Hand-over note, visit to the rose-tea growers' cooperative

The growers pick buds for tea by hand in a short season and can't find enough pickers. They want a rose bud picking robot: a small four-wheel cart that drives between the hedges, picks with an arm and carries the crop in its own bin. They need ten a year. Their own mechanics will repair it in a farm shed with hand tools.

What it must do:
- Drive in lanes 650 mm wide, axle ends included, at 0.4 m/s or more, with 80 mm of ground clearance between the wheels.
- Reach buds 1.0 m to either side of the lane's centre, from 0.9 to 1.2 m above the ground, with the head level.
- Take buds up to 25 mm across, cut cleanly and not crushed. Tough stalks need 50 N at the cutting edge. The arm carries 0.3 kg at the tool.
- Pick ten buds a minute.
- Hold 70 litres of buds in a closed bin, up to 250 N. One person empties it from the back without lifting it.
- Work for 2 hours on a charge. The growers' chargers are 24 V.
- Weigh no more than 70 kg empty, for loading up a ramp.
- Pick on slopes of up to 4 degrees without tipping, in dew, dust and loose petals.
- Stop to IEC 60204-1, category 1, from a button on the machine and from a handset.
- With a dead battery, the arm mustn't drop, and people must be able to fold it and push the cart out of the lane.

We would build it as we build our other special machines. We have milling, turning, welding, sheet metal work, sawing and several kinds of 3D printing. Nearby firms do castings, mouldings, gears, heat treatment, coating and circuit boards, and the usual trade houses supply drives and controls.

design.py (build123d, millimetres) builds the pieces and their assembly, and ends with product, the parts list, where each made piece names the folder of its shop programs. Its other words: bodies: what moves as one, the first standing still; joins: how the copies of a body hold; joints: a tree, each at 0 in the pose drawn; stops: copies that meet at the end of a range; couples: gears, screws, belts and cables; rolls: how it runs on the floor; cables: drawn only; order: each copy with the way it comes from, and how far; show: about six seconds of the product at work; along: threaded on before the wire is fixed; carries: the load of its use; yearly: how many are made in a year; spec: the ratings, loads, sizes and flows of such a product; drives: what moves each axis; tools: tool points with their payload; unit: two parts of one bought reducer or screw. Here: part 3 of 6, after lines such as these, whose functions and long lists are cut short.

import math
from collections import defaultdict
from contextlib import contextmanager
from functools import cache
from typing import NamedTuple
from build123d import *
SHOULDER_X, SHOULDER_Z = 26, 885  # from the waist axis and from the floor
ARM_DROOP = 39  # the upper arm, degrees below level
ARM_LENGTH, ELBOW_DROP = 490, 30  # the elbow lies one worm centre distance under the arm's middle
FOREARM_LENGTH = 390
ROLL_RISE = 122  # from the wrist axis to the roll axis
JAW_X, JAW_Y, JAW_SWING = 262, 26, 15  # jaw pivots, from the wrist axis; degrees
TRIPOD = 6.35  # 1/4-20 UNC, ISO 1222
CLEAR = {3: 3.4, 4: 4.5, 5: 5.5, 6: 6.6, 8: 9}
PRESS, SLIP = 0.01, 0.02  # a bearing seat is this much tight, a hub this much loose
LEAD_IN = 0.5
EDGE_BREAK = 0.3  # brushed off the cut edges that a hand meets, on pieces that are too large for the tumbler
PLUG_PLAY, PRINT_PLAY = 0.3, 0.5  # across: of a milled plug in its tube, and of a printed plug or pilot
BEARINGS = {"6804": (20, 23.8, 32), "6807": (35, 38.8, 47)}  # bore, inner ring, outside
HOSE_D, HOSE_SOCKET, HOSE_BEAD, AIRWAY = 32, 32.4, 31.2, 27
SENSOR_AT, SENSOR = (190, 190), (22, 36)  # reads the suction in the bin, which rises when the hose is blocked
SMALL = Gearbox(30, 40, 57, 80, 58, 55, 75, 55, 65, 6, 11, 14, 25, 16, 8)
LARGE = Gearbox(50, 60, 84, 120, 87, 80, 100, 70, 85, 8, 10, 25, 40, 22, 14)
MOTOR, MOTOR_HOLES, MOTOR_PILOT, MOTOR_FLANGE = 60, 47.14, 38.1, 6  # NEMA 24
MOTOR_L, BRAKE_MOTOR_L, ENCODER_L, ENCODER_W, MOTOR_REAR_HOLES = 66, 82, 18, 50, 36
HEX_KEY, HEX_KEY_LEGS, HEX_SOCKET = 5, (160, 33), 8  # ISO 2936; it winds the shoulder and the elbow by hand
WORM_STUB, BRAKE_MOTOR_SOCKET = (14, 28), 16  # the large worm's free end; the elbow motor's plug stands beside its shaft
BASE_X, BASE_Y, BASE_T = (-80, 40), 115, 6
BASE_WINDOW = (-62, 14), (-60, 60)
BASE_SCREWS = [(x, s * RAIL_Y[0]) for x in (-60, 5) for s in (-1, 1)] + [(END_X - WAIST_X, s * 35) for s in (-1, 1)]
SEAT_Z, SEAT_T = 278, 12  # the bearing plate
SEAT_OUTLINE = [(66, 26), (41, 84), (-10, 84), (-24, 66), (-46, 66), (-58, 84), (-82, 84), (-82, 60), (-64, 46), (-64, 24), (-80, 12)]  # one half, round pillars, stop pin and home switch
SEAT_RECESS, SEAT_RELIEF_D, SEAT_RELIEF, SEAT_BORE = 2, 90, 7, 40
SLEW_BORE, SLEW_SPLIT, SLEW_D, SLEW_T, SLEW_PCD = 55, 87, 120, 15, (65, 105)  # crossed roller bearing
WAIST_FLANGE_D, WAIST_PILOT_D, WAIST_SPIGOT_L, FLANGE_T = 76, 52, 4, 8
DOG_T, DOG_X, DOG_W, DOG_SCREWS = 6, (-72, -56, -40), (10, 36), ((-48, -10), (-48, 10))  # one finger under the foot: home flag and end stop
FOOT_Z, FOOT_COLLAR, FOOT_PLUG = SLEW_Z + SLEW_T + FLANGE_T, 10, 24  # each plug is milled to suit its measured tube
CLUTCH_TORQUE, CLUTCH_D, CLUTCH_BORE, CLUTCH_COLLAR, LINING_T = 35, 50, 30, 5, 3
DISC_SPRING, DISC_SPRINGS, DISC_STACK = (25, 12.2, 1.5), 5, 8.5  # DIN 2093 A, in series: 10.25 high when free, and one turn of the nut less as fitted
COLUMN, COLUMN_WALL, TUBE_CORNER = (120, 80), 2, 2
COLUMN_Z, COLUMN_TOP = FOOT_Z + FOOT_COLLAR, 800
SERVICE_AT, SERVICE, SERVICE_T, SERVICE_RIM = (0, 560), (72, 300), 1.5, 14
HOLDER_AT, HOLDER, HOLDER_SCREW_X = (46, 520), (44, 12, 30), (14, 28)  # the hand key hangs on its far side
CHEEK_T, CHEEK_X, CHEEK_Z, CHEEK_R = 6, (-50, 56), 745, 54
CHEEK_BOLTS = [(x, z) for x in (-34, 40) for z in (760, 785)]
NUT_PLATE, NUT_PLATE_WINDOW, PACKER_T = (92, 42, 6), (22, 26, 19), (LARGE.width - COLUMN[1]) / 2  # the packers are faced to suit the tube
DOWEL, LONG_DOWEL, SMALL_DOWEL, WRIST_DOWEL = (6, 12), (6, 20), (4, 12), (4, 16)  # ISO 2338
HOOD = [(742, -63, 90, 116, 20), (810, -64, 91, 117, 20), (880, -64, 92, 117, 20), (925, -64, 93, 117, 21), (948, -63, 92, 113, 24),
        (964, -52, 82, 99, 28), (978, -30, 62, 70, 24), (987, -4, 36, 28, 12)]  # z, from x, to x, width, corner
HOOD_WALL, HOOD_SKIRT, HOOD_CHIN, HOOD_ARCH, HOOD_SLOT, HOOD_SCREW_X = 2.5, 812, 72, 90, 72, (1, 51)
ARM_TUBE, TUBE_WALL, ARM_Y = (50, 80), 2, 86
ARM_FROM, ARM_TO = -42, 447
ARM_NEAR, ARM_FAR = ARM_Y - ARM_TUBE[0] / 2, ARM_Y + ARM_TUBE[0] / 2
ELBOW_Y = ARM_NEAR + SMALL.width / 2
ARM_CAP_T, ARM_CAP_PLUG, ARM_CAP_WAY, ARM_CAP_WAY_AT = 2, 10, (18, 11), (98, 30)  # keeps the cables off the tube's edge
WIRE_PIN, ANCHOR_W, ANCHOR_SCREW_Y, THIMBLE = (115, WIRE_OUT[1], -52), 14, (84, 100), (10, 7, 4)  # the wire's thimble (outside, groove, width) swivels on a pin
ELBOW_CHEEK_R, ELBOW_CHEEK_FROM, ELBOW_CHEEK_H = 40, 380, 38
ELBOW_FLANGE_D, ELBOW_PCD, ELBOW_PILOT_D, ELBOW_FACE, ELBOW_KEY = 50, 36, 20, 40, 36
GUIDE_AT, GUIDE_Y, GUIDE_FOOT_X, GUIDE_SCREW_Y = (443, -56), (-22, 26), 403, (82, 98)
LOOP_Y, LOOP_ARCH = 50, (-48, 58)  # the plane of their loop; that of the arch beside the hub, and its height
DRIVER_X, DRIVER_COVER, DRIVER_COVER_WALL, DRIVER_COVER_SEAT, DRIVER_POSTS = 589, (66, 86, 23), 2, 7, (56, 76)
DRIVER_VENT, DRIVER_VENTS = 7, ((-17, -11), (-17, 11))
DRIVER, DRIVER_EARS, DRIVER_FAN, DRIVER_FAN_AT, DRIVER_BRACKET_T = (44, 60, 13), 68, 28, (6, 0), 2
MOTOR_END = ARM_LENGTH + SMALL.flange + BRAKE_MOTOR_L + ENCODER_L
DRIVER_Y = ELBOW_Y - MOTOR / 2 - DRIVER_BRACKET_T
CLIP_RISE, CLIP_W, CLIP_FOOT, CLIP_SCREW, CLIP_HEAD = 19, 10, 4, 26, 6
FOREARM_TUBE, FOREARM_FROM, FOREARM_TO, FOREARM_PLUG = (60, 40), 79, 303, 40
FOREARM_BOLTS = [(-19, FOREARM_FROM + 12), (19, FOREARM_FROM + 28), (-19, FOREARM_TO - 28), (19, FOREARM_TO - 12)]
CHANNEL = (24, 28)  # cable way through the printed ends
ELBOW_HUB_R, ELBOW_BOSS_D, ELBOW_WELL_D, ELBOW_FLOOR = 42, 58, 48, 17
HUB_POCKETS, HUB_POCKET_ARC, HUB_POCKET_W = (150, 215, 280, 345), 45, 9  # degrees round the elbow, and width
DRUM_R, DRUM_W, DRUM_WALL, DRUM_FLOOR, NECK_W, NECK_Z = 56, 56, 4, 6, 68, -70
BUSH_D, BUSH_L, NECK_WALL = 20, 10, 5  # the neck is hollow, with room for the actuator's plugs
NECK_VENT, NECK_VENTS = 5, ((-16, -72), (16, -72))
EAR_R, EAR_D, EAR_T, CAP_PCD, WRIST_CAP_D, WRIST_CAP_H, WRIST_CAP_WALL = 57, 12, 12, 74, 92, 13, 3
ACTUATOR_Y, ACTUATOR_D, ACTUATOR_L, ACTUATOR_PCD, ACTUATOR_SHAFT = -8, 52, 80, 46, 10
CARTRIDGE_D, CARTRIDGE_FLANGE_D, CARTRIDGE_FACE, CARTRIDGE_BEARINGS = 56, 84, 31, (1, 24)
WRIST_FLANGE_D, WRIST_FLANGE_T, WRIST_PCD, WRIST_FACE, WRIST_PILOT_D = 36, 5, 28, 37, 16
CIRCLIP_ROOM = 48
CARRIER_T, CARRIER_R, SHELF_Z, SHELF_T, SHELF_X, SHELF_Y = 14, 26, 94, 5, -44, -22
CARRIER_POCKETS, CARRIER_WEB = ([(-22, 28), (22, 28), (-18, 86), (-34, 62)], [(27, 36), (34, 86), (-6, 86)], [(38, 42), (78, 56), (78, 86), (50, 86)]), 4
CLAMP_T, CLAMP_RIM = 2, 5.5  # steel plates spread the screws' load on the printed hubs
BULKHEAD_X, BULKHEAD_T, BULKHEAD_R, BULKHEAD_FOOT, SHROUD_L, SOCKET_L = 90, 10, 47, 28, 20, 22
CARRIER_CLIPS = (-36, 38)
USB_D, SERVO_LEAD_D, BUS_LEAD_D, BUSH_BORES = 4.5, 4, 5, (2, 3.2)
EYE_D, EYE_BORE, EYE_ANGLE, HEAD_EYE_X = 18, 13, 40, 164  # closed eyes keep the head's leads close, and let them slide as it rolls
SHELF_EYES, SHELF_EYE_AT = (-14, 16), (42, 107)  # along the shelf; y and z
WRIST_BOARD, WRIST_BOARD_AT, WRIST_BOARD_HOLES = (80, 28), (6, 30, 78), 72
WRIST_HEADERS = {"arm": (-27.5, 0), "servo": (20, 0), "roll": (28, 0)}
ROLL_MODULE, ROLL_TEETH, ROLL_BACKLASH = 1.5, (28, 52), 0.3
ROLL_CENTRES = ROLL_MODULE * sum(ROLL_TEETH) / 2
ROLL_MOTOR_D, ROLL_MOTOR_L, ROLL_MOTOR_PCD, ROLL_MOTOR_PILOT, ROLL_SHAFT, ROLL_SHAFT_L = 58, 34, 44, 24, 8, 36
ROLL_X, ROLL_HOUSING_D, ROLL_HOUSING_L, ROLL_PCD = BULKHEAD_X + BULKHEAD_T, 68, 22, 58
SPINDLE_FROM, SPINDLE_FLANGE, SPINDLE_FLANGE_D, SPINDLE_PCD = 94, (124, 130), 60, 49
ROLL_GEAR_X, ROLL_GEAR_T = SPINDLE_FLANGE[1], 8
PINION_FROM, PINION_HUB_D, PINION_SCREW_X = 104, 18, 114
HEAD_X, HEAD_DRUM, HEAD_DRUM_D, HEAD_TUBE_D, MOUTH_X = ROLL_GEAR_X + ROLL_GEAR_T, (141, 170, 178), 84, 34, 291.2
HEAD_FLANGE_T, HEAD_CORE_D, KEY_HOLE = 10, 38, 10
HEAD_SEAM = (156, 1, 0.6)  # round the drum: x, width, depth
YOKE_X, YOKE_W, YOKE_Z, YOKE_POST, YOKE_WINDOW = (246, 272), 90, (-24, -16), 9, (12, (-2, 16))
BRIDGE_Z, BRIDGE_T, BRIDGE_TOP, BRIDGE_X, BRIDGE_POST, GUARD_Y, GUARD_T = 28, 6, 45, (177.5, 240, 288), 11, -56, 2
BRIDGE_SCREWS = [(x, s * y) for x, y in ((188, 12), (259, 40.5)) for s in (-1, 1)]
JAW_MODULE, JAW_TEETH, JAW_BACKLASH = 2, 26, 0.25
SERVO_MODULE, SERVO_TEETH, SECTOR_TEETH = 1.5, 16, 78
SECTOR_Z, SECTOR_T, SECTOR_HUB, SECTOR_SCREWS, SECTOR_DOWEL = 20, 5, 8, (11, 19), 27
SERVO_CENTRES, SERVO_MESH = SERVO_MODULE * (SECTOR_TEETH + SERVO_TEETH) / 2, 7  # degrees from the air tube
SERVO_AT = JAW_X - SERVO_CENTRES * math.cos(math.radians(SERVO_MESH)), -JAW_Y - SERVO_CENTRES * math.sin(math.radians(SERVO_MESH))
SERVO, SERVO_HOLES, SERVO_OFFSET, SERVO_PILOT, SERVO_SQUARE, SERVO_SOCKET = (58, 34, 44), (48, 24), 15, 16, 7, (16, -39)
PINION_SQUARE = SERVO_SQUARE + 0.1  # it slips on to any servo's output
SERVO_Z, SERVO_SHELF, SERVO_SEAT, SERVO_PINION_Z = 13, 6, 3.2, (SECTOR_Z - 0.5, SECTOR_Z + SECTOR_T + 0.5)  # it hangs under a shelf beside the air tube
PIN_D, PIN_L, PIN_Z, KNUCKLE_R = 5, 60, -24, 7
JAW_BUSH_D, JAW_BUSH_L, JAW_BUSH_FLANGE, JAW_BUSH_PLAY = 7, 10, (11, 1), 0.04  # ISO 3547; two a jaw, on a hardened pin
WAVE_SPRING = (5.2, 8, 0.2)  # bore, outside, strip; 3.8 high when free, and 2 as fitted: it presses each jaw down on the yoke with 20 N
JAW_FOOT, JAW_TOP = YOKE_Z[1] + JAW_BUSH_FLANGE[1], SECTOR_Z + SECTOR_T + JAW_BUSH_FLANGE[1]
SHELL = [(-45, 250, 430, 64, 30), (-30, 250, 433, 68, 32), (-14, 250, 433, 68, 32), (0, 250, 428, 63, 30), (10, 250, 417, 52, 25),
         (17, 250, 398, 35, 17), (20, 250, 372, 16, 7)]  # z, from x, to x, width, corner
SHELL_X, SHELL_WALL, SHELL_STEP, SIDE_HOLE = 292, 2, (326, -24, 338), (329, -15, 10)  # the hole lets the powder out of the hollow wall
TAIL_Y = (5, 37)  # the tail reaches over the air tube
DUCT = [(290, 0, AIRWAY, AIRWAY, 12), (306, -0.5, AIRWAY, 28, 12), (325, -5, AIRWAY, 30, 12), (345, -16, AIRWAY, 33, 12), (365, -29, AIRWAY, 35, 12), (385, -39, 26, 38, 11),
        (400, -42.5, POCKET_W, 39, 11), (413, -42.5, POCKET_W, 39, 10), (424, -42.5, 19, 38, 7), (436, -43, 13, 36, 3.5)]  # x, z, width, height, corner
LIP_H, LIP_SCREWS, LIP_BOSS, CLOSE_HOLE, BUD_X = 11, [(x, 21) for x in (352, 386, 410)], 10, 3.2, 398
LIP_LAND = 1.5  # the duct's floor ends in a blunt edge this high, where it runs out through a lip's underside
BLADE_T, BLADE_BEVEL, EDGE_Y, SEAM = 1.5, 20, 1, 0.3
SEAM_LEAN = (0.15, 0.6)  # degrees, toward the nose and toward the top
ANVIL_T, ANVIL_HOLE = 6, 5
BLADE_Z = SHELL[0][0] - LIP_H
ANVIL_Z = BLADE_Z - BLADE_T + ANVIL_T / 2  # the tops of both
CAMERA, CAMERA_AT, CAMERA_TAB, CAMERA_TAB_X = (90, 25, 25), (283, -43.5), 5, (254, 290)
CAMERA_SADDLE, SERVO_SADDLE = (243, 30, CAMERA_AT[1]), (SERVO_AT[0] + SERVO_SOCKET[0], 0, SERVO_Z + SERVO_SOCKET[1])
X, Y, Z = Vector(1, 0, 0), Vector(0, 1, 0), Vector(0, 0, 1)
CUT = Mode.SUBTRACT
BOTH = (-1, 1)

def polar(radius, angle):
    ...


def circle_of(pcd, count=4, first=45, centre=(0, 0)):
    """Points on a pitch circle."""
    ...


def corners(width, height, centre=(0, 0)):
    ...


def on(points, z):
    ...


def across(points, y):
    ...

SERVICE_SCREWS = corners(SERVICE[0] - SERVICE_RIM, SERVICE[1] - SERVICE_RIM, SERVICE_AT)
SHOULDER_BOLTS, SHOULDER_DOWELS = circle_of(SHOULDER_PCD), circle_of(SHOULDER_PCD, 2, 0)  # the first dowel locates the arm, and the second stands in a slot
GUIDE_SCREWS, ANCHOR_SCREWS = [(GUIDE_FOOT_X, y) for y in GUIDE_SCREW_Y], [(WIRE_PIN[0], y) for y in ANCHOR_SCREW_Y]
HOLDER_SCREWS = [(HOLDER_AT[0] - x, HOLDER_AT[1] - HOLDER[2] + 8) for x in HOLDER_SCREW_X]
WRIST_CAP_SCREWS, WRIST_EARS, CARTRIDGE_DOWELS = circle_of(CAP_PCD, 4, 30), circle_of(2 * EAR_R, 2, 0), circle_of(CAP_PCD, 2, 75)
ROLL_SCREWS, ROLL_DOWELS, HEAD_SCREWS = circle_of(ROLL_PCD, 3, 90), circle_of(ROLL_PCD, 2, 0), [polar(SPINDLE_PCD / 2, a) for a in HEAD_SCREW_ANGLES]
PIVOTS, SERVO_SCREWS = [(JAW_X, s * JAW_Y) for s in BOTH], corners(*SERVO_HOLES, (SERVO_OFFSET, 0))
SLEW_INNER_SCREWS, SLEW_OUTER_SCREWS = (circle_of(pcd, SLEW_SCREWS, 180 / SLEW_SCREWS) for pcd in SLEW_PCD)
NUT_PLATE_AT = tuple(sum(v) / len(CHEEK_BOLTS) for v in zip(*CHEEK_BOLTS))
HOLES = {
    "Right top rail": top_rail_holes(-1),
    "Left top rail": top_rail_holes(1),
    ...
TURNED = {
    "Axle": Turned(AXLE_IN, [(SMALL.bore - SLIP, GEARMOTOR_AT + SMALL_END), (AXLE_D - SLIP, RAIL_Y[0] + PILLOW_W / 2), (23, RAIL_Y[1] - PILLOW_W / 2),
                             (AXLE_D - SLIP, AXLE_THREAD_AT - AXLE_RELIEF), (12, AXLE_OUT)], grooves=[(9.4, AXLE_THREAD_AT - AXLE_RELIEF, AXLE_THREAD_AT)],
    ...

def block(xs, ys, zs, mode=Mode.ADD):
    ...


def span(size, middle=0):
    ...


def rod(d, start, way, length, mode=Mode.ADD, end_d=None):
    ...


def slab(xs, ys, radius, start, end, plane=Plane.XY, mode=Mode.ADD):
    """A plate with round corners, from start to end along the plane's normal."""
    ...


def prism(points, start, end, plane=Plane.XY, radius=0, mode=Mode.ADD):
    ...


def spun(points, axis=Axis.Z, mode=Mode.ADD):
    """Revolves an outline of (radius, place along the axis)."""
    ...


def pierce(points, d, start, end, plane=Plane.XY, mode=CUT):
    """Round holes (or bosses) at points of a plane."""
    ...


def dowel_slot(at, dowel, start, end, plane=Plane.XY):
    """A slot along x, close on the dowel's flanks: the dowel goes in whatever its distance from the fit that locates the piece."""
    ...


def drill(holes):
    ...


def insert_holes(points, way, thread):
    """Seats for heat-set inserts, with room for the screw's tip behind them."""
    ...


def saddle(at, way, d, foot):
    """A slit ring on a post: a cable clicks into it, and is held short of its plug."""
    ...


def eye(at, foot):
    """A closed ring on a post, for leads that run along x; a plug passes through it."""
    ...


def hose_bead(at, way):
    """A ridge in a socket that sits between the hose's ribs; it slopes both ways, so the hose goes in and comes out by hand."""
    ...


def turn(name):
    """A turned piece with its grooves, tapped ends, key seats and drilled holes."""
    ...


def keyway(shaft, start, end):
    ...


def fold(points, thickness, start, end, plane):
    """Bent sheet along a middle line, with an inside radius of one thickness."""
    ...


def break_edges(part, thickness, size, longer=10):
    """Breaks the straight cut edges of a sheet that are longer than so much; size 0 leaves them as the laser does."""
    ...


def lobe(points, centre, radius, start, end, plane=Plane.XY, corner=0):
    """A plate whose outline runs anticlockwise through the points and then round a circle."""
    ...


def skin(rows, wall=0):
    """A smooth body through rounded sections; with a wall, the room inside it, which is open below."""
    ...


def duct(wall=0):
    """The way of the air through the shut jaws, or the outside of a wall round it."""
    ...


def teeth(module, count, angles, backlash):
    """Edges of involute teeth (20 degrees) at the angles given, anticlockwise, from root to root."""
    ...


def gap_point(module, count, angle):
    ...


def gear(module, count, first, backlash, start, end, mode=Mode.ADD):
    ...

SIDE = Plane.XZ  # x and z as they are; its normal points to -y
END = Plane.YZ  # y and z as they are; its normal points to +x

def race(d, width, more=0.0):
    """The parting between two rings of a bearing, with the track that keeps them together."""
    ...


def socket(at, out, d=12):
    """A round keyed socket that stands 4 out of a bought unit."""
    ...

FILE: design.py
@cache
def make_pressure_sensor():
    """z = 0 lies on the outside of the wall, with its sealing ring."""
    d, length = SENSOR
    with BuildPart() as part:
        hexagon(d, 0, 7)
        rod(d - 2, (0, 0, 0), Z, length)
        rod(12, (0, 0, 0), -Z, 8)
        rod(3, (0, 0, -8), Z, 6, CUT)
        socket((0, 0, length), Z)
    return part.part


@cache
def make_hose_clip():
    """The hose runs along y; the foot points to +x."""
    with BuildPart() as part:
        rod(2 * CLIP_RISE - 0.4, (0, -CLIP_W / 2, CLIP_RISE), Y, CLIP_W)
        slab((-9, CLIP_SCREW + 6), span(CLIP_W), 2, 0, CLIP_FOOT)
        slab(span(CLIP_HEAD + 2), span(CLIP_W - 2), 1.5, CLIP_RISE, 2 * CLIP_RISE + CLIP_HEAD)  # head of the band
        rod(HOSE_SOCKET + 0.4, (0, -CLIP_W / 2, CLIP_RISE), Y, CLIP_W, CUT)
        pierce([(CLIP_SCREW, 0)], CLEAR[4], 0, CLIP_FOOT)
    return part.part


# ================================================================ Waist and column
@cache
def make_waist_base():
    with BuildPart() as part:
        slab(BASE_X, span(2 * BASE_Y), 6, 0, BASE_T)
        slab(*BASE_WINDOW, 12, 0, BASE_T, mode=CUT)
        pierce(BASE_SCREWS, CLEAR[6], 0, BASE_T)
        drill(HOLES["Waist base"])
    return part.part


@cache
def make_pillar():
    with BuildPart() as part:
        turn("Pillar")
    return part.part


def bored(centre, d, top, depth):
    """A machined round seat, with its lead-in."""
    rod(d, (*centre, top), -Z, depth, CUT)
    rod(d + 2 * LEAD_IN, (*centre, top), -Z, LEAD_IN, CUT, d)


@cache
def make_bearing_plate():
    with BuildPart() as part:
        prism(SEAT_OUTLINE + [(x, -y) for x, y in SEAT_OUTLINE[::-1]], 0, SEAT_T, radius=8)
        bored((0, 0), SLEW_D + SLIP, SEAT_T, SEAT_RECESS)
        rod(SEAT_RELIEF_D, (0, 0, SEAT_T), -Z, SEAT_RELIEF, CUT)
        pierce([(0, 0)], SEAT_BORE, 0, SEAT_T)
        drill(HOLES["Bearing plate"])
    return part.part


@cache
def make_gearbox_spacer():
    with BuildPart() as part:
        turn("Gearbox spacer")
    return part.part


@cache
def make_slew_outer_ring():
    with BuildPart() as part:
        spun([(SLEW_D / 2, 0), *((r, z + SLEW_T / 2) for r, z in race(SLEW_SPLIT, SLEW_T, 0.03)), (SLEW_D / 2, SLEW_T)])
        pierce(SLEW_OUTER_SCREWS, CLEAR[5], 0, SLEW_T)
        pierce(SLEW_OUTER_SCREWS, 9.5, SLEW_T - 5, SLEW_T)
    return part.part


@cache
def make_slew_inner_ring():
    with BuildPart() as part:
        spun([(SLEW_BORE / 2, 0), *((r, z + SLEW_T / 2) for r, z in race(SLEW_SPLIT, SLEW_T)), (SLEW_BORE / 2, SLEW_T)])
        pierce(SLEW_INNER_SCREWS, 5, 0, SLEW_T)
    return part.part


@cache
def make_waist_shaft():
    with BuildPart() as part:
        turn("Waist shaft")
    return part.part


@cache
def make_waist_flange():
    with BuildPart() as part:
        turn("Waist flange")
    return part.part


@cache
def make_pressure_plate():
    with BuildPart() as part:
        turn("Pressure plate")
    return part.part


@cache
def make_clutch_lining():
    with BuildPart() as part:
        rod(CLUTCH_D, (0, 0, 0), Z, LINING_T)
        pierce([(0, 0)], CLUTCH_BORE + 0.2, 0, LINING_T)
    return part.part


@cache
def make_disc_springs():
    """The stack as it sits, wide end down."""
    outer, inner, t = DISC_SPRING[0] / 2, DISC_SPRING[1] / 2, DISC_SPRING[2]
    step = DISC_STACK / DISC_SPRINGS
    with BuildPart() as part:
        for k in range(DISC_SPRINGS):
            (low, high), land, z = ((outer, inner), (inner, outer))[k % 2], (-1) ** k, k * step
            spun([(low, z), (low - land, z), (high, z + step - t), (high, z + step), (high + land, z + step), (low, z + t)])
    return part.part


FOOT_PLUG_SIZE = tuple(size - 2 * COLUMN_WALL - PLUG_PLAY for size in COLUMN)
FOOT_TOP, FOOT_CORNERS, FOOT_SEAT_D, FOOT_SLOT = COLUMN_Z + FOOT_PLUG, (TUBE_CORNER, 4), 10, 76  # the slot leaves two lands to plug the tube

@cache
def make_column_foot():
    with BuildPart() as part:
        slab(span(FOOT_PLUG_SIZE[0]), span(FOOT_PLUG_SIZE[1]), FOOT_CORNERS[1], COLUMN_Z, FOOT_TOP)
        chamfer(part.edges().group_by(Axis.Z)[-1], LEAD_IN)
        slab(span(COLUMN[0]), span(COLUMN[1]), FOOT_CORNERS[0], FOOT_Z, COLUMN_Z)
        pierce([(0, 0)], WAIST_PILOT_D, FOOT_Z, FOOT_TOP)
        block(span(FOOT_SLOT), span(COLUMN[1]), (COLUMN_Z, FOOT_TOP), CUT)
        pierce([*SLEW_INNER_SCREWS, *DOG_SCREWS], CLEAR[5], FOOT_Z, COLUMN_Z)
        pierce(DOG_SCREWS, FOOT_SEAT_D, COLUMN_Z, FOOT_TOP)
        drill(HOLES["Column foot"])
    return part.part


@cache
def make_waist_dog():
    (tip, neck, back), (finger, bar_w) = DOG_X, DOG_W
    half = [(tip, finger / 2), (neck, finger / 2), (neck, bar_w / 2), (back, bar_w / 2)]
    with BuildPart() as part:
        prism(half + [(x, -y) for x, y in half[::-1]], 0, DOG_T, radius=2)
        drill(HOLES["Waist dog"])
    return part.part


SERVICE_WINDOW, SERVICE_CORNER = tuple(size - 2 * SERVICE_RIM for size in SERVICE), 8


@cache
def make_column():
    with BuildPart() as part:
        slab(span(COLUMN[0]), span(COLUMN[1]), TUBE_CORNER, COLUMN_Z, COLUMN_TOP)
        block(span(COLUMN[0] - 2 * COLUMN_WALL), span(COLUMN[1] - 2 * COLUMN_WALL), (COLUMN_Z, COLUMN_TOP), CUT)
        slab(span(SERVICE_WINDOW[0], SERVICE_AT[0]), span(SERVICE_WINDOW[1], SERVICE_AT[1]), SERVICE_CORNER, 0, COLUMN[1], SIDE, CUT)
        drill(HOLES["Column"])
    return part.part


@cache
def make_service_cover(edge=EDGE_BREAK):
    with BuildPart() as part:
        slab(span(SERVICE[0], SERVICE_AT[0]), span(SERVICE[1], SERVICE_AT[1]), 6, 0, SERVICE_T)
        pierce(SERVICE_SCREWS, CLEAR[4], 0, SERVICE_T)
        break_edges(part, SERVICE_T, edge)
    return part.part


@cache
def make_key_holder():
    """z = 0 is the floor of the groove in which the key's short leg lies; y = 0 lies on the column."""
    (width, depth, height), bore = HOLDER, HEX_KEY + 2
    with BuildPart() as part:
        slab((7 - width, 7), (-height, HEX_KEY), 3, -CLIP_FOOT, 0, SIDE)
        slab((7 - width, 7), (0, depth), 2, -8, HEX_KEY)
        slab(span(14), (0, depth), 2, -height, 0)
        block((-width, 0), span(bore, depth / 2), (0, HEX_KEY), CUT)
        pierce([(0, depth / 2)], bore, -height, HEX_KEY)
        prism([(0, -7), (0, 0), (-7, 0)], *span(bore, -depth / 2), SIDE, mode=CUT)
        pierce([(x - HOLDER_AT[0], z - HOLDER_AT[1]) for x, z in HOLDER_SCREWS], CLEAR[4], -CLIP_FOOT, 0, SIDE)
    return part.part


@cache
def make_hand_key():
    """It hangs by its short leg, whose underside is z = 0."""
    (long, short), half = HEX_KEY_LEGS, HEX_KEY / 2
    with BuildPart() as part:
        with BuildLine() as middle:
            FilletPolyline((0, 0, HEX_KEY - long), (0, 0, half), (half - short, 0, half), radius=1.5 * HEX_KEY)
        with BuildSketch(Plane.XY.offset(HEX_KEY - long)):
            RegularPolygon(half, 6, major_radius=False, rotation=30)
        sweep(path=middle.line)
    return part.part


@cache
def make_nut_plate():
    with BuildPart() as part:
        slab(span(NUT_PLATE[0], NUT_PLATE_AT[0]), span(NUT_PLATE[1], NUT_PLATE_AT[1]), 5, 0, NUT_PLATE[2])
        for s in BOTH:
            slab(span(NUT_PLATE_WINDOW[0], NUT_PLATE_AT[0] + s * NUT_PLATE_WINDOW[2]), span(NUT_PLATE_WINDOW[1], NUT_PLATE_AT[1]), 4, 0, NUT_PLATE[2], mode=CUT)
        drill(HOLES["Nut plate"])
    return part.part


@cache
def make_packer():
    """Makes up the column to the width of the gearbox."""
    with BuildPart() as part:
        slab(span(NUT_PLATE[0], NUT_PLATE_AT[0]), span(NUT_PLATE[1], NUT_PLATE_AT[1]), 5, 0, PACKER_T)
        pierce(CHEEK_BOLTS, CLEAR[6], 0, PACKER_T)
        drill(HOLES["Packer"])
    return part.part


def cheek_seat(centre, g):
    """The bore that centres a cheek on the gearbox's spigot."""
    d = g.spigot + SLIP
    bored(centre, d, CHEEK_T, CHEEK_T)
    rod(d + 2 * LEAD_IN, (*centre, 0), Z, LEAD_IN, CUT, d)


@cache
def make_shoulder_cheek():
    with BuildPart() as part:
        lobe([(CHEEK_X[0], COLUMN_TOP + 15), (CHEEK_X[0], CHEEK_Z), (CHEEK_X[1], CHEEK_Z), (CHEEK_X[1], COLUMN_TOP + 15)], (SHOULDER_X, SHOULDER_Z), CHEEK_R, 0, CHEEK_T, corner=8)
        cheek_seat((SHOULDER_X, SHOULDER_Z), LARGE)
        drill(HOLES["Shoulder cheek"])
    return part.part


@cache
def make_shoulder_shaft():
    with BuildPart() as part:
        turn("Shoulder shaft")
    return part.part


@cache
def make_shoulder_cap():
    with BuildPart() as part:
        turn("Shoulder cap")
    return part.part


HOOD_SEAT = SHOULDER_Z + LARGE.length / 2


@cache
def make_hood():
    """Open below, with a pointed chin at the near front corner, and a slot on the far side for the arm's flange."""
    rows, low, wide = tuple(HOOD), HOOD[0][0] - 2, HOOD[1][3]
    with BuildPart() as room:
        add(skin(rows, HOOD_WALL))
        pierce([(x, 0) for x in HOOD_SCREW_X], 15, HOOD_SEAT, HOOD[-1][0])
    with BuildPart() as part:
        add(skin(rows))
        add(room.part, mode=CUT)
        pierce([(x, 0) for x in HOOD_SCREW_X], 10, HOOD_SEAT + 5, HOOD[-1][0] + 2)
        pierce([(x, 0) for x in HOOD_SCREW_X], CLEAR[5], HOOD_SEAT, HOOD_SEAT + 5)
        pierce([(SHOULDER_X - LARGE.centres, 0)], WORM_STUB[0] + 3, HOOD_SEAT, HOOD[-1][0] + 2)  # for the hand key
        with BuildSketch(SIDE) as arch:
            Polygon((-wide, low), (HOOD_CHIN + 4, low), (HOOD_CHIN - 16, HOOD_SKIRT), (-wide, HOOD_SKIRT), align=None)
            fillet(arch.vertices().sort_by_distance((HOOD_CHIN, HOOD_SKIRT))[0], 32)
        extrude(amount=wide, both=True, mode=CUT)
        with BuildSketch(END) as arch:
            Polygon((-HOOD_ARCH / 2 - 2, low), (HOOD_ARCH / 2 + 2, low), (HOOD_ARCH / 2 - 12, HOOD_SKIRT), (12 - HOOD_ARCH / 2, HOOD_SKIRT), align=None)
            fillet(arch.vertices().group_by(Axis.Y)[-1], 14)
        extrude(amount=wide, mode=CUT)
        block(span(2 * wide), (0, wide), (low, HOOD_SKIRT), CUT)
        slab(span(HOOD_SLOT, SHOULDER_X), (low, SHOULDER_Z + HOOD_SLOT / 2), HOOD_SLOT / 2 - 1, -wide, -COLUMN[1] / 2, SIDE, CUT)
    return part.part


# ================================================================ Upper arm and elbow
@cache
def make_upper_arm():
    with BuildPart() as part:
        slab(span(ARM_TUBE[0], ARM_Y), span(ARM_TUBE[1]), TUBE_CORNER, ARM_FROM, ARM_TO, END)
        block((ARM_FROM, ARM_TO), span(ARM_TUBE[0] - 2 * TUBE_WALL, ARM_Y), span(ARM_TUBE[1] - 2 * TUBE_WALL), CUT)
        drill(HOLES["Upper arm"])
        dowel_slot(SHOULDER_DOWELS[1], DOWEL[0], -ARM_NEAR - TUBE_WALL, -ARM_NEAR, SIDE)
    return part.part


@cache
def make_arm_cap():
    y, z = (size - 2 * TUBE_WALL - PRINT_PLAY for size in ARM_TUBE)
    with BuildPart() as part:
        slab(span(y, ARM_Y), span(z), 2, ARM_FROM, ARM_FROM + ARM_CAP_PLUG, END)
        chamfer(part.edges().group_by(Axis.X)[-1], LEAD_IN)
        slab(span(y - 4, ARM_Y), span(z - 4), 1, ARM_FROM, ARM_FROM + ARM_CAP_PLUG, END, CUT)
        slab(span(ARM_TUBE[0], ARM_Y), span(ARM_TUBE[1]), TUBE_CORNER, ARM_FROM - ARM_CAP_T, ARM_FROM, END)
        slab(*(span(size, at) for size, at in zip(ARM_CAP_WAY, ARM_CAP_WAY_AT)), 5, ARM_FROM - ARM_CAP_T, ARM_FROM, END, CUT)
    return part.part


@cache
def make_cable_guide():
    """A tube with flared mouths, on a leg that passes under the near cheek."""
    (x, z), (near, far), under, (back, front) = GUIDE_AT, GUIDE_Y, -ARM_TUBE[1] / 2, span(18, GUIDE_FOOT_X)
    with BuildPart() as part:
        slab((back, front), (ARM_NEAR + 2, GUIDE_SCREW_Y[1] + 7), 3, under - CLIP_FOOT, under)
        prism([(x - 3, far - 7), (x - 3, far), (x - 12, far), (front, LOOP_Y), (front, ARM_NEAR + 12), (back, ARM_NEAR + 12), (back, LOOP_Y - 6), (x - 24, far - 7)],
              z, under - CLIP_FOOT, radius=2)
        rod(EYE_D, (x, near, z), Y, far - near)
        rod(EYE_BORE, (x, near, z), Y, far - near, CUT)
        for y, way in ((near, Y), (far, -Y)):
            rod(EYE_BORE + 2, (x, y, z), way, 3, CUT, EYE_BORE)
        pierce(GUIDE_SCREWS, CLEAR[4], under - CLIP_FOOT, under)
    return part.part


@cache
def make_wire_anchor():
    """A fork under the arm, open fore and aft, whose pin lies parallel to the shoulder's axis."""
    (x, y, z), under, (near, far) = WIRE_PIN, -ARM_TUBE[1] / 2, span(SMALL_DOWEL[1], WIRE_PIN[1])
    with BuildPart() as part:
        slab(span(ANCHOR_W, x), (near, ANCHOR_SCREW_Y[1] + 7), 1, under - CLIP_FOOT, under)
        slab(span(ANCHOR_W - 2, x), (z - ANCHOR_W / 2 + 1, under), ANCHOR_W / 2 - 2, -far, -near, SIDE)
        block(span(ANCHOR_W, x), span(THIMBLE[2] + 1, y), (z - ANCHOR_W, under - CLIP_FOOT), CUT)
        pierce(ANCHOR_SCREWS, CLEAR[4], under - CLIP_FOOT, under)
        drill(HOLES["Wire anchor"])
    return part.part


@cache
def make_wire_thimble():
    """The grooved ring in the crimped loop at the wire's end."""
    bore, (outside, groove, width) = SMALL_DOWEL[0] / 2 + 0.05, (size / 2 for size in THIMBLE)
    with BuildPart() as part:
        spun([(bore, -width), (outside, -width), (outside, -1.3), (groove, -0.8), (groove, 0.8), (outside, 1.3), (outside, width), (bore, width)])
    return part.part


@cache
def make_sleeve():
    with BuildPart() as part:
        turn("Sleeve")
    return part.part


@cache
def make_elbow_cheek():
    slant = ELBOW_CHEEK_H * math.tan(math.radians(ARM_DROOP))
    with BuildPart() as part:
        lobe([(ARM_TO, ELBOW_CHEEK_H), (ELBOW_CHEEK_FROM - slant, ELBOW_CHEEK_H), (ELBOW_CHEEK_FROM + slant, -ELBOW_CHEEK_H)], (ARM_LENGTH, -ELBOW_DROP), ELBOW_CHEEK_R, 0, CHEEK_T, corner=5)
        cheek_seat((ARM_LENGTH, -ELBOW_DROP), SMALL)
        drill(HOLES["Elbow cheek"])
    return part.part


@cache
def make_elbow_shaft():
    with BuildPart() as part:
        turn("Elbow shaft")
    return part.part


@cache
def make_elbow_cap():
    with BuildPart() as part:
        turn("Elbow cap")
    return part.part


@cache
def make_driver_bracket():
    t = DRIVER_BRACKET_T
    with BuildPart() as part:
        fold([(DRIVER_X - DRIVER_COVER[0] / 2, DRIVER_Y + t / 2), (MOTOR_END + t / 2, DRIVER_Y + t / 2), (MOTOR_END + t / 2, ELBOW_Y + MOTOR / 2 - 3)], t, *span(DRIVER_COVER[1]), Plane.XY)
        pierce(circle_of(MOTOR_REAR_HOLES, 2, 0, (ELBOW_Y, 0)), CLEAR[4], MOTOR_END, MOTOR_END + t, END)
        pierce([(ELBOW_Y, 0)], KEY_HOLE, MOTOR_END, MOTOR_END + t, END)
        pierce([(ELBOW_Y, BRAKE_MOTOR_SOCKET)], 14, MOTOR_END, MOTOR_END + t, END)
        drill(HOLES["Driver bracket"])
    return part.part


@cache
def make_driver_cover():
    length, width, height = DRIVER_COVER
    t = DRIVER_COVER_WALL
    with BuildPart() as part:
        slab(span(length), span(width), 4, 0, height)
        fillet(part.edges().group_by(Axis.Z)[-1], 2)
        slab(span(length - 2 * t), span(width - 2 * t), 2, 0, height - t, mode=CUT)
        pierce(corners(*DRIVER_POSTS), 9, 0, height - t, mode=Mode.ADD)
        pierce(corners(*DRIVER_POSTS), CLEAR[3], 0, height)
        pierce(corners(*DRIVER_POSTS), 6.2, height - DRIVER_COVER_SEAT, height)
        with BuildSketch(Plane.XY.offset(height)):  # finger guard over the fan
            with Locations(DRIVER_FAN_AT):
                Circle(DRIVER_FAN / 2 + 0.5)
                Circle(4, mode=CUT)
                for angle in (0, 60, 120):
                    Rectangle(2 * DRIVER_FAN, 1.5, rotation=angle, mode=CUT)
        extrude(amount=-t, mode=CUT)
        pierce(DRIVER_VENTS, DRIVER_VENT, height - t, height)
        for y in (-22, 0, 22):  # ways for the cables and the fan's air
            slab(span(9, y), (-6, 12), 4, *span(length + 2), END, CUT)
    return part.part


# ================================================================ Forearm and wrist
def tube_plug(start, way):
    """The end of a printed piece that reaches into the forearm's tube."""
    x, y = (size - 2 * TUBE_WALL - PRINT_PLAY for size in FOREARM_TUBE)
    with BuildSketch(Plane.XY.offset(start + way * (FOREARM_PLUG - 1))) as nose:
        RectangleRounded(x, y, 2)
    slab(span(x), span(y), 2, start, start + way * (FOREARM_PLUG - 1))
    extrude(nose.sketch if way > 0 else -nose.sketch.face(), 1, taper=30)


@cache
def make_elbow_hub():
    half, wide = FOREARM_TUBE[1] / 2, FOREARM_TUBE[0] / 2
    with BuildPart() as part:
        lobe([(wide, FOREARM_FROM - 12), (wide, FOREARM_FROM), (-wide, FOREARM_FROM), (-wide, FOREARM_FROM - 12)], (0, 0), ELBOW_HUB_R, -half, half, SIDE)
        fillet([e for e in part.edges().filter_by(SIDE) if e.center().Z < FOREARM_FROM - 1], 2)
        rod(ELBOW_BOSS_D, (0, half, 0), Y, ELBOW_FACE - half)
        tube_plug(FOREARM_FROM, 1)
        rod(ELBOW_WELL_D, (0, -half, 0), Y, half + ELBOW_FACE - ELBOW_FLOOR, CUT)
        drill(HOLES["Elbow hub"])
        rod(ELBOW_PILOT_D + 1.6, (0, ELBOW_FACE, 0), -Y, 0.8, CUT, ELBOW_PILOT_D)
        with BuildSketch(SIDE.offset(-half)):
            for angle in HUB_POCKETS:
                with BuildLine(mode=Mode.PRIVATE) as middle:
                    CenterArc((0, 0), (ELBOW_BOSS_D + HUB_POCKET_W + 1) / 2, angle, HUB_POCKET_ARC)
                SlotArc(middle.line.edge(), HUB_POCKET_W)
        extrude(amount=2 * half - 3, dir=-Y, mode=CUT)
        slab(span(CHANNEL[0]), span(CHANNEL[1]), 5, 0, FOREARM_FROM + FOREARM_PLUG, mode=CUT)
        pierce(FOREARM_BOLTS[:2], CLEAR[4], -half, half, SIDE)
    return part.part


def clamp_plate(pcd, thread):
    with BuildPart() as part:
        rod(pcd + 2 * CLAMP_RIM, (0, 0, 0), Z, CLAMP_T)
        pierce(circle_of(pcd), CLEAR[thread], 0, CLAMP_T)
    return part.part


@cache
def make_elbow_clamp_plate():
    return clamp_plate(ELBOW_PCD, 5)


@cache
def make_wrist_clamp_plate():
    return clamp_plate(WRIST_PCD, 4)


@cache
def make_forearm():
    with BuildPart() as part:
        slab(span(FOREARM_TUBE[0]), span(FOREARM_TUBE[1]), TUBE_CORNER, FOREARM_FROM, FOREARM_TO)
        block(span(FOREARM_TUBE[0] - 2 * TUBE_WALL), span(FOREARM_TUBE[1] - 2 * TUBE_WALL), (FOREARM_FROM, FOREARM_TO), CUT)
        drill(HOLES["Forearm"])
    return part.part


@cache
def make_wrist_drum():
    half, foot = DRUM_W / 2, FOREARM_TO - FOREARM_LENGTH
    with BuildPart() as part:
        lobe([(-NECK_W / 2, NECK_Z), (-NECK_W / 2, foot), (NECK_W / 2, foot), (NECK_W / 2, NECK_Z)], (0, 0), DRUM_R, -half, half, SIDE)
        fillet([e for e in part.edges().filter_by(SIDE) if e.center().Z > foot + 1], 1.5)
        tube_plug(foot, -1)
        pierce([(0, 0)], 2 * (DRUM_R - DRUM_WALL), DRUM_FLOOR - half, half, SIDE)
        pierce(WRIST_EARS, EAR_D, half - EAR_T, half, SIDE, Mode.ADD)
        pierce(WRIST_CAP_SCREWS, 10, DRUM_FLOOR - half, half, SIDE, Mode.ADD)
        insert_holes([(x, -half, z) for x, z in WRIST_CAP_SCREWS + WRIST_EARS], Y, 3)
        insert_holes(across(WRIST_CAP_SCREWS, half), -Y, 4)
        pierce([(0, 0)], CARTRIDGE_D + PRINT_PLAY, -half, 0, SIDE)
        drill(HOLES["Wrist drum"])
        slab((BUSH_L + 2 - NECK_W / 2, NECK_W / 2 - NECK_WALL), (foot + NECK_WALL, DRUM_WALL + 12 - DRUM_R), 4, DRUM_FLOOR - half, half - NECK_WALL, SIDE, CUT)
        slab(span(CHANNEL[0]), span(CHANNEL[1]), 5, foot - FOREARM_PLUG, DRUM_WALL + 5 - DRUM_R, mode=CUT)
        slab(span(BUSH_D - 4), span(BUSH_D, NECK_Z), 6, BUSH_L - NECK_W / 2, 0, END, CUT)
        pierce([(0, NECK_Z)], BUSH_D, -DRUM_R, BUSH_L - NECK_W / 2, END)
        pierce(NECK_VENTS, NECK_VENT, half - NECK_WALL, half, SIDE)
        pierce([(x, z - FOREARM_LENGTH) for x, z in FOREARM_BOLTS[2:]], CLEAR[4], -half, half, SIDE)
    return part.part


@cache
def make_wrist_cap():
    """z = 0 lies on the drum."""
    t, r = WRIST_CAP_WALL, WRIST_CAP_D / 2
    with BuildPart() as part:
        spun([(r - t, 0), (DRUM_R - 1.5, 0), (DRUM_R - 1.5, t), (r, t), (r, WRIST_CAP_H - 2), (r - 2, WRIST_CAP_H), (ACTUATOR_D / 2 + 0.4, WRIST_CAP_H),
              (ACTUATOR_D / 2 + 0.4, WRIST_CAP_H - t), (r - t, WRIST_CAP_H - t)])
        pierce(WRIST_EARS, EAR_D, 0, t, mode=Mode.ADD)
        pierce(WRIST_CAP_SCREWS, 10, 0, WRIST_CAP_H - t, mode=Mode.ADD)
        pierce(WRIST_CAP_SCREWS + WRIST_EARS, CLEAR[3], 0, WRIST_CAP_H)
    return part.part


@cache
def make_wrist_cartridge():
    with BuildPart() as part:
        turn("Wrist cartridge")
    return part.part


@cache
def make_wrist_shaft():
    with BuildPart() as part:
        turn("Wrist shaft")
        keyway(ACTUATOR_SHAFT, TURNED["Wrist shaft"].start, TURNED["Wrist shaft"].inside[0][1])
    return part.part


@cache
def make_wrist_spacer():
    with BuildPart() as part:
        turn("Wrist spacer")
    return part.part


ROLL_MOTOR_Z, CLIP_PAD = ROLL_RISE - ROLL_CENTRES, ROLL_RISE - CLIP_RISE
WRIST_BOARD_SCREWS = circle_of(WRIST_BOARD_HOLES, 2, 0, WRIST_BOARD_AT[::2])
CARRIER_EYE, HEAD_EYE = ((x, *polar(rim + EYE_BORE / 2 + 1, EYE_ANGLE)) for x, rim in ((BULKHEAD_X + BULKHEAD_T / 2, BULKHEAD_R), (HEAD_EYE_X, HEAD_DRUM_D / 2)))
TIE_WAY = Vector(0, *polar(1, 120))
TIE_SCREW = Vector(BULKHEAD_X + BULKHEAD_T / 2, 0, ROLL_RISE) + TIE_WAY * (BULKHEAD_R + 1)  # holds the tie of the hose
LEAD_SADDLE = WRIST_BOARD_AT[0] + WRIST_HEADERS["servo"][0] - 24, SHELF_Y + 6, WRIST_BOARD_AT[2] + 4


@cache
def make_carrier():
    """A cheek on the wrist shaft, a shelf for the hose, and a bulkhead for the roll joint."""
    far, axis = WRIST_FACE + CARRIER_T, (0, 0, ROLL_RISE)
    with BuildPart() as part:
        lobe([(42, 34), (ROLL_X, BULKHEAD_FOOT + 20), (ROLL_X, SHELF_Z + SHELF_T), (SHELF_X, SHELF_Z + SHELF_T), (SHELF_X, 60)], (0, 0), CARRIER_R, -far, -WRIST_FACE, SIDE)
        slab((SHELF_X, ROLL_X), (SHELF_Y, far), 3, SHELF_Z, SHELF_Z + SHELF_T)
        lobe([(-BULKHEAD_R + 6, BULKHEAD_FOOT + 22), (-18, BULKHEAD_FOOT), (18, BULKHEAD_FOOT), (far, BULKHEAD_FOOT + 22)], (0, ROLL_RISE), BULKHEAD_R, BULKHEAD_X, ROLL_X, END, 8)
        with BuildSketch(END.offset(ROLL_X)):  # shroud over the roll bearings
            with Locations((0, ROLL_RISE)):
                Circle(BULKHEAD_R - 1)
                Circle(BULKHEAD_R - 4, mode=CUT)
            with Locations((0, ROLL_MOTOR_Z)):
                Rectangle(4 * BULKHEAD_R, ROLL_MOTOR_D + 4, mode=CUT)
        extrude(amount=SHROUD_L)
        rod(HOSE_SOCKET + 7, X * BULKHEAD_X + axis, -X, SOCKET_L)
        rod(HOSE_SOCKET, X * (BULKHEAD_X - 2) + axis, -X, SOCKET_L, CUT)
        hose_bead(X * (BULKHEAD_X - 14) + axis, X)
        rod(AIRWAY, X * ROLL_X + axis, -X, SOCKET_L, CUT)
        rod(BEARINGS["6807"][0] + 0.8, X * ROLL_X + axis, -X, ROLL_X - SPINDLE_FROM + 0.5, CUT)
        rod(CIRCLIP_ROOM, X * ROLL_X + axis, -X, 3, CUT)
        drill(HOLES["Carrier"])
        pierce(circle_of(ROLL_MOTOR_PCD, centre=(0, ROLL_MOTOR_Z)), CLEAR[3], BULKHEAD_X, ROLL_X, END)
        for points in CARRIER_POCKETS:
            prism(points, -far, -WRIST_FACE - CARRIER_WEB, SIDE, 3, CUT)
        pierce(WRIST_BOARD_SCREWS, 8, -WRIST_FACE, -WRIST_BOARD_AT[1], SIDE, Mode.ADD)
        insert_holes([(x, WRIST_BOARD_AT[1], z) for x, z in WRIST_BOARD_SCREWS], Y, 3)
        for x in CARRIER_CLIPS:
            slab(span(CLIP_W + 2, x), (-10, CLIP_SCREW + 7), 2, SHELF_Z, CLIP_PAD)
        insert_holes([(x, CLIP_SCREW, CLIP_PAD) for x in CARRIER_CLIPS], -Z, 4)
        rod(BULKHEAD_T - 2, TIE_SCREW, -TIE_WAY, 3)
        insert_holes([TIE_SCREW], -TIE_WAY, 3)
        for x in SHELF_EYES:
            eye((x, *SHELF_EYE_AT), (x, SHELF_EYE_AT[0], SHELF_Z + 1))
        eye(Vector(CARRIER_EYE) + axis, Vector(CARRIER_EYE[0], *polar(BULKHEAD_R - 2, EYE_ANGLE)) + axis)
        saddle(LEAD_SADDLE, X, SERVO_LEAD_D, (*LEAD_SADDLE[:2], SHELF_Z + 1))
    return part.part


# ================================================================ Head roll
@cache
def make_roll_housing():
    with BuildPart() as part:
        turn("Roll housing")
    return part.part


@cache
def make_roll_spindle():
    with BuildPart() as part:
        turn("Roll spindle")
    return part.part


@cache
def make_roll_spacer():
    with BuildPart() as part:
        turn("Roll spacer")
    return part.part


@cache
def make_roll_gear():
    with BuildPart() as part:
        turn("Roll gear")
        gear(ROLL_MODULE, ROLL_TEETH[1], 0, ROLL_BACKLASH, ROLL_GEAR_X - 1, HEAD_X + 1, Mode.INTERSECT)
    return part.part


@cache
def make_roll_pinion():
    with BuildPart() as part:
        turn("Roll pinion")
        gear(ROLL_MODULE, ROLL_TEETH[0], 0, ROLL_BACKLASH, PINION_FROM - 1, HEAD_X + 2, Mode.INTERSECT)
    return part.part


# ================================================================ Head
BRIDGE_W, SERVO_SEATS = 2 * BRIDGE_SCREWS[1][1] + BRIDGE_POST, [(SERVO_AT[0] + x, SERVO_AT[1] + y) for x, y in SERVO_SCREWS]


@cache
def make_head_body():
    """A drum on the roll gear, the air tube with its flared mouth and the servo's shelf, and the yoke that carries the jaws and the camera."""
    drum, tube, (back, front, neck), flange = HEAD_DRUM_D / 2, HEAD_TUBE_D / 2, HEAD_DRUM, HEAD_X + HEAD_FLANGE_T
    seam_x, seam_w, seam_deep = HEAD_SEAM
    servo_x, servo_y, shelf = span(SERVO[0] + 0.6, SERVO_AT[0] + SERVO_OFFSET), span(SERVO[1] + 0.6, SERVO_AT[1]), SERVO_Z + SERVO_SHELF
    with BuildPart() as part:
        spun([(0, HEAD_X), (SPINDLE_FLANGE_D / 2, HEAD_X), (SPINDLE_FLANGE_D / 2, flange), (HEAD_CORE_D / 2, flange), (HEAD_CORE_D / 2, front), (drum - 4, front - 4), (drum - 2.5, front - 5),
              (drum - 2.5, back), (drum, back), (drum, front - 3), (drum - 3, front), (tube + 4, neck), (tube, neck + 4), (tube, MOUTH_X), (0, MOUTH_X)], Axis.X)
        spun([(r, x) for r, xs in ((drum, span(seam_w, seam_x)), (drum - seam_deep, span(seam_w, seam_x)[::-1])) for x in xs], Axis.X, CUT)
        slab((YOKE_X[0], YOKE_X[1] + 12), span(YOKE_W), 4, *YOKE_Z)
        pierce(PIVOTS, 2 * KNUCKLE_R, PIN_Z - 3, YOKE_Z[0], mode=Mode.ADD)
        for s in BOTH:
            slab(YOKE_X, (s * (YOKE_W / 2 - YOKE_POST), s * YOKE_W / 2), 3, YOKE_Z[1], BRIDGE_Z)
            slab(span(YOKE_WINDOW[0], sum(YOKE_X) / 2), YOKE_WINDOW[1], 5, s * (YOKE_W / 2 - YOKE_POST), s * YOKE_W / 2, SIDE, CUT)
        pierce(BRIDGE_SCREWS[:2], BRIDGE_POST, 0, BRIDGE_Z, mode=Mode.ADD)
        slab((servo_x[0] - 3, servo_x[1] + 4), (servo_y[0] - 2, 0), 4, SERVO_Z - 18, shelf)
        slab(servo_x, servo_y, 3, SERVO_Z - SERVO[2], SERVO_Z, mode=CUT)
        slab(CAMERA_TAB_X, (CAMERA_AT[1] - 8, YOKE_Z[0] + 4), 3, -CAMERA[1] / 2 - CAMERA_TAB, -CAMERA[1] / 2, SIDE)
        block((CAMERA_TAB_X[0], YOKE_X[1] + 10), (-7, CAMERA[1] / 2), (CAMERA_AT[1] + CAMERA[2] / 2, YOKE_Z[0]))  # the camera's back lies on it, and can't turn
        saddle(CAMERA_SADDLE, Y, USB_D, (YOKE_X[0] + 4, CAMERA_SADDLE[1], YOKE_Z[0] + 2))
        saddle(SERVO_SADDLE, Y, SERVO_LEAD_D, (*SERVO_SADDLE[:2], 2 - tube))
        eye(HEAD_EYE, (HEAD_EYE_X, *polar(drum - 1, EYE_ANGLE)))
        spun([(0, HEAD_X), (17.6, HEAD_X), (17.6, HEAD_X + 3.5), (AIRWAY / 2, HEAD_X + 3.5), (AIRWAY / 2, MOUTH_X - 12), (tube - 1.5, MOUTH_X), (0, MOUTH_X)], Axis.X, CUT)
        pierce(HEAD_SCREWS, KEY_HOLE, flange, neck + 2, END)  # the head comes off from the front
        pierce(SERVO_SEATS, CLEAR[3], SERVO_Z, shelf)
        pierce(SERVO_SEATS, 6.2, shelf - SERVO_SEAT, shelf)
        insert_holes(on(BRIDGE_SCREWS, BRIDGE_Z), -Z, 3)
        pierce([CAMERA_AT], TRIPOD + 0.6, -YOKE_W, 0, SIDE)
        drill(HOLES["Head body"])
    return part.part


@cache
def make_bridge():
    """Closes the yoke over the jaw pins, and covers the cutter's gears."""
    back, step, front = BRIDGE_X
    top = BRIDGE_Z + BRIDGE_T
    with BuildPart() as part:
        slab((back, front), span(BRIDGE_W), 5, BRIDGE_Z, top)
        slab((back, step + 12), (GUARD_Y, 0), 8, BRIDGE_Z, BRIDGE_Z + GUARD_T)
        slab((step, front), span(YOKE_W), 8, BRIDGE_Z, top)
        prism([(step + 2, top), (front - 2, top), (front - 4, BRIDGE_TOP), (step + 8, BRIDGE_TOP)], *span(2 * JAW_Y + 16), SIDE)
        slab(span(2 * JAW_Y - 16), (BRIDGE_Z + 3, BRIDGE_TOP - 3), 3, step - 1, front + 1, END, CUT)
        drill(HOLES["Bridge"])
        pierce([SERVO_AT], KEY_HOLE, BRIDGE_Z, top)
        pierce(BRIDGE_SCREWS, CLEAR[3], BRIDGE_Z, top)
    return part.part

@cache
def make_left_shell():
    """Half of the hood that closes round a bud, on a tail with the pivot. It is a closed box round its half of the duct, and carries the blade's force."""
    rows, (knee, chin, cheek), low, t = tuple(SHELL), SHELL_STEP, SHELL[0][0], SHELL_WALL
    far, nose, high, wide = SHELL[1][2] + 5, DUCT[-2][0], SECTOR_Z + 5, SHELL[1][3]
    forward, upward = (math.tan(math.radians(angle)) for angle in SEAM_LEAN)
    seam = Plane((cheek, SEAM, low), z_dir=(-forward, 1, -upward))
    with BuildPart() as hollow:
        add(skin(rows, t))
        prism([(knee - 10, chin + t), (knee + t, chin + t), (cheek + t, low + t), (nose, low + t), (nose, high), (knee - 10, high)], -wide, 0, SIDE, mode=Mode.INTERSECT)
        split(bisect_by=seam.offset(t))
        add(duct(t), mode=CUT)
        pierce(LIP_SCREWS, LIP_BOSS + 1, low, low + 12)
    with BuildPart() as part:
        add(skin(rows))
        add(duct(), mode=CUT)
        prism([(SHELL_X, chin), (knee, chin), (cheek, low), (cheek, low - 2), (far, low - 2), (far, high), (SHELL_X, high)], -wide, 0, SIDE, mode=Mode.INTERSECT)
        split(bisect_by=seam)
        near, outer = JAW_Y - KNUCKLE_R, JAW_Y + KNUCKLE_R
        prism([(JAW_X - 3, near + 1), (JAW_X + 6, TAIL_Y[0]), (SHELL_X, TAIL_Y[0]), (SHELL_X, near), (SHELL_X + 20, near), (SHELL_X + 8, outer), (SHELL_X, TAIL_Y[1]),
               (YOKE_X[1] + 9, TAIL_Y[1]), (YOKE_X[1], outer), (JAW_X, outer)], JAW_FOOT, SECTOR_Z)
        slab(span(HEAD_TUBE_D + 2), (low, HEAD_TUBE_D / 2 + 1), HEAD_TUBE_D / 2 + 0.5, YOKE_X[0], SHELL_X, END, CUT)
        rod(2 * KNUCKLE_R, (JAW_X, JAW_Y, JAW_FOOT), Z, SECTOR_Z - JAW_FOOT)
        prism([(SHELL_X + 1, SECTOR_Z), (SHELL_X + 22, 8), (SHELL_X + 22, high), (SHELL_X + 1, high)], -wide, KNUCKLE_R - JAW_Y, SIDE, mode=CUT)
        add(hollow.part.solids().sort_by(SortBy.VOLUME)[-1], mode=CUT)
        pierce([SIDE_HOLE[:2]], SIDE_HOLE[2], -wide, -JAW_Y, SIDE)
        drill(HOLES["Left shell"])
        insert_holes([(JAW_X + x, JAW_Y, SECTOR_Z) for x in SECTOR_SCREWS], -Z, 3)
        insert_holes(on(LIP_SCREWS, low), Z, 3)
    return part.part


@cache
def make_right_shell():
    with BuildPart() as part:
        add(make_left_shell())
        mirror(about=Plane.XZ, mode=Mode.REPLACE)
    return part.part


def jaw_plan(side, edge, thickness):
    """One half of the jaws' outline under the shells, which reaches edge past the middle."""
    _, _, tip, width, corner = SHELL[0]
    with BuildSketch() as outline:
        with Locations(((SHELL_STEP[2] + tip) / 2, 0)):
            Rectangle(tip - SHELL_STEP[2], width)
        fillet(outline.vertices().group_by(Axis.X)[0], 3)
        fillet(outline.vertices().group_by(Axis.X)[-1], corner)
        with Locations((tip, side * (width / 2 - edge))):
            Rectangle(2 * tip, width, mode=Mode.INTERSECT)
    extrude(outline.sketch, thickness, dir=Z)


def lip(side, foot):
    """Fills the height between a shell and its blade or anvil; z = 0 is its underside."""
    airway = Pos(0, 0, -foot) * duct()
    opening = section(airway, Plane.XY.offset(LIP_LAND))
    with BuildPart() as part:
        jaw_plan(side, -SEAM, SHELL[0][0] - foot)
        add(airway, mode=CUT)
        extrude(opening, LIP_LAND, dir=-Z, mode=CUT)
        pierce([(x, side * y) for x, y in LIP_SCREWS], CLEAR[3], 0, LIP_H)
    return part.part


@cache
def make_left_lip():
    return lip(1, ANVIL_Z)


@cache
def make_right_lip():
    return lip(-1, BLADE_Z)


@cache
def make_blade():
    """Blade and anvil close the duct from below."""
    with BuildPart() as part:
        jaw_plan(-1, EDGE_Y, BLADE_T)
        pierce([(x, -y) for x, y in LIP_SCREWS], CLOSE_HOLE, 0, BLADE_T)
        prism([(EDGE_Y, 0), (EDGE_Y, BLADE_T), (EDGE_Y - BLADE_T / math.tan(math.radians(BLADE_BEVEL)), BLADE_T)], SHELL_STEP[2], SHELL[0][2], END, mode=CUT)
    return part.part


@cache
def make_anvil(stock=0):
    """Its face stops the jaws; stock is what the blank has more on that face."""
    with BuildPart() as part:
        jaw_plan(1, stock - EDGE_Y, ANVIL_T)
        drill(HOLES["Anvil"])
    return part.part


@cache
def make_jaw_bush():
    """z = 0 is the underside of its flange."""
    bore, seat, (flange, t) = (PIN_D + JAW_BUSH_PLAY) / 2, JAW_BUSH_D / 2, JAW_BUSH_FLANGE
    with BuildPart() as part:
        spun([(bore, t - JAW_BUSH_L), (seat - 0.3, t - JAW_BUSH_L), (seat, t - JAW_BUSH_L + 0.6), (seat, 0), (flange / 2, 0), (flange / 2, t), (bore + 0.3, t), (bore, t - 0.3)])
    return part.part


@cache
def make_wave_spring():
    """As it sits, with one wave between its shim ends."""
    (bore, outside, t), high = WAVE_SPRING, BRIDGE_Z - JAW_TOP
    crest = (bore + outside) / 4
    wave = [(k * crest, high - t if k % 2 else t) for k in range(-2, 3)]
    with BuildPart() as part:
        prism([(x, z + s * t / 2) for s in BOTH for x, z in wave[::-s]], *span(outside + 1), SIDE)
        for z in (0, high - t):
            block(span(outside + 1), span(outside + 1), (z, z + t))
        rod(outside, (0, 0, 0), Z, high, Mode.INTERSECT)
        pierce([(0, 0)], bore, 0, high)
    return part.part


def sector(runs, lever):
    """Runs of teeth (module, count on the whole wheel, angle of the first, how many), and on from them the outline of the lever that is screwed to the jaw's tail."""
    edges, ends = [], []
    for module, count, first, many in runs:
        step = 360 / count
        edges += teeth(module, count, [first + k * step for k in range(many)], JAW_BACKLASH)
        ends += [gap_point(module, count, first - step / 2), gap_point(module, count, first + (many - 0.5) * step)]
    with BuildPart() as part:
        with BuildSketch():
            with BuildLine():
                add(edges)
                Polyline(ends[-1], *lever, ends[0])
                for a, b in zip(ends[1:-1:2], ends[2::2]):
                    Line(a, b)
            make_face()
        extrude(amount=SECTOR_T, dir=Z)
        drill(HOLES["Sector"])
        dowel_slot((SECTOR_DOWEL, 0), SMALL_DOWEL[0], 0, SECTOR_T)
    return part.part


LEVER_END = [(SECTOR_DOWEL + 5, -6), (SECTOR_DOWEL + 5, 6)]


@cache
def make_drive_sector():
    runs = [(JAW_MODULE, JAW_TEETH, 90 - 0.5 * 360 / JAW_TEETH, 4), (SERVO_MODULE, SECTOR_TEETH, 180 + SERVO_MESH - 1.5 * 360 / SECTOR_TEETH, 7)]
    return sector(runs, [(-3 * SECTOR_HUB, -SECTOR_HUB), (0, -SECTOR_HUB), *LEVER_END, (SECTOR_HUB + 6, 6)])


@cache
def make_idler_sector():
    return sector([(JAW_MODULE, JAW_TEETH, 270 - 2 * 360 / JAW_TEETH, 4)], [(SECTOR_HUB + 6, -6), *LEVER_END, (0, SECTOR_HUB), (-SECTOR_HUB, 5)])


@cache
def make_servo_pinion():
    with BuildPart() as part:
        turn("Servo pinion")
        gear(SERVO_MODULE, SERVO_TEETH, 0, JAW_BACKLASH, SERVO_PINION_Z[0] - 1, SERVO_PINION_Z[1] + 1, Mode.INTERSECT)
        block(span(PINION_SQUARE), span(PINION_SQUARE), SERVO_PINION_Z, CUT)
    return part.part


# ================================================================ Standard parts; each machine screw without a lock nut gets thread locker, and the black ones are stainless
STANDARDS = {"Cap screw": "ISO4762", "Black screw": "ISO4762", "Button screw": "ISO7380", "Countersunk screw": "ISO10642", "Set screw": "ISO4026", "Bolt": "ISO4017",
             "Washer": "ISO7089", "Nut": "ISO4032", "Lock nut": "ISO7040", "Thin nut": "ISO4035", "Knurled nut": "DIN466", "Insert": "INSERT", "Clinch nut": "CLINCH",
             "Standoff": "STANDOFF", "Stud": "STUD"}
CAP_HEADS = {3: (5.5, 3, 2.5), 4: (7, 4, 3), 5: (8.5, 5, 4), 6: (10, 6, 5)}  # across, high, key
BUTTON_HEADS = {3: (5.7, 1.65, 2), 4: (7.6, 2.2, 2.5), 5: (9.5, 2.75, 3), 6: (10.5, 3.3, 4), 8: (14, 4.4, 5), TRIPOD: (11.1, 3.4, 4)}
WASHERS = {3: (3.2, 7, 0.5), 4: (4.3, 9, 0.8), 5: (5.3, 10, 1), 6: (6.4, 12, 1.6), 8: (8.4, 16, 1.6), 12: (13, 24, 2.5), "thick": (6.4, 17, 3), "wide": (3.2, 9, 0.8)}
NUTS = {4: (7, 3.2, 3.2), 6: (10, 5.2, 7), 8: (13, 4, 4), 12: (18, 10.8, 14.4)}  # across flats, hexagon, height


def hexagon(across, start, end, mode=Mode.ADD):
    with BuildSketch(Plane.XY.offset(start)) as outline:
        RegularPolygon(across / 2, 6, major_radius=False)
    extrude(outline.sketch, end - start, dir=Z, mode=mode)
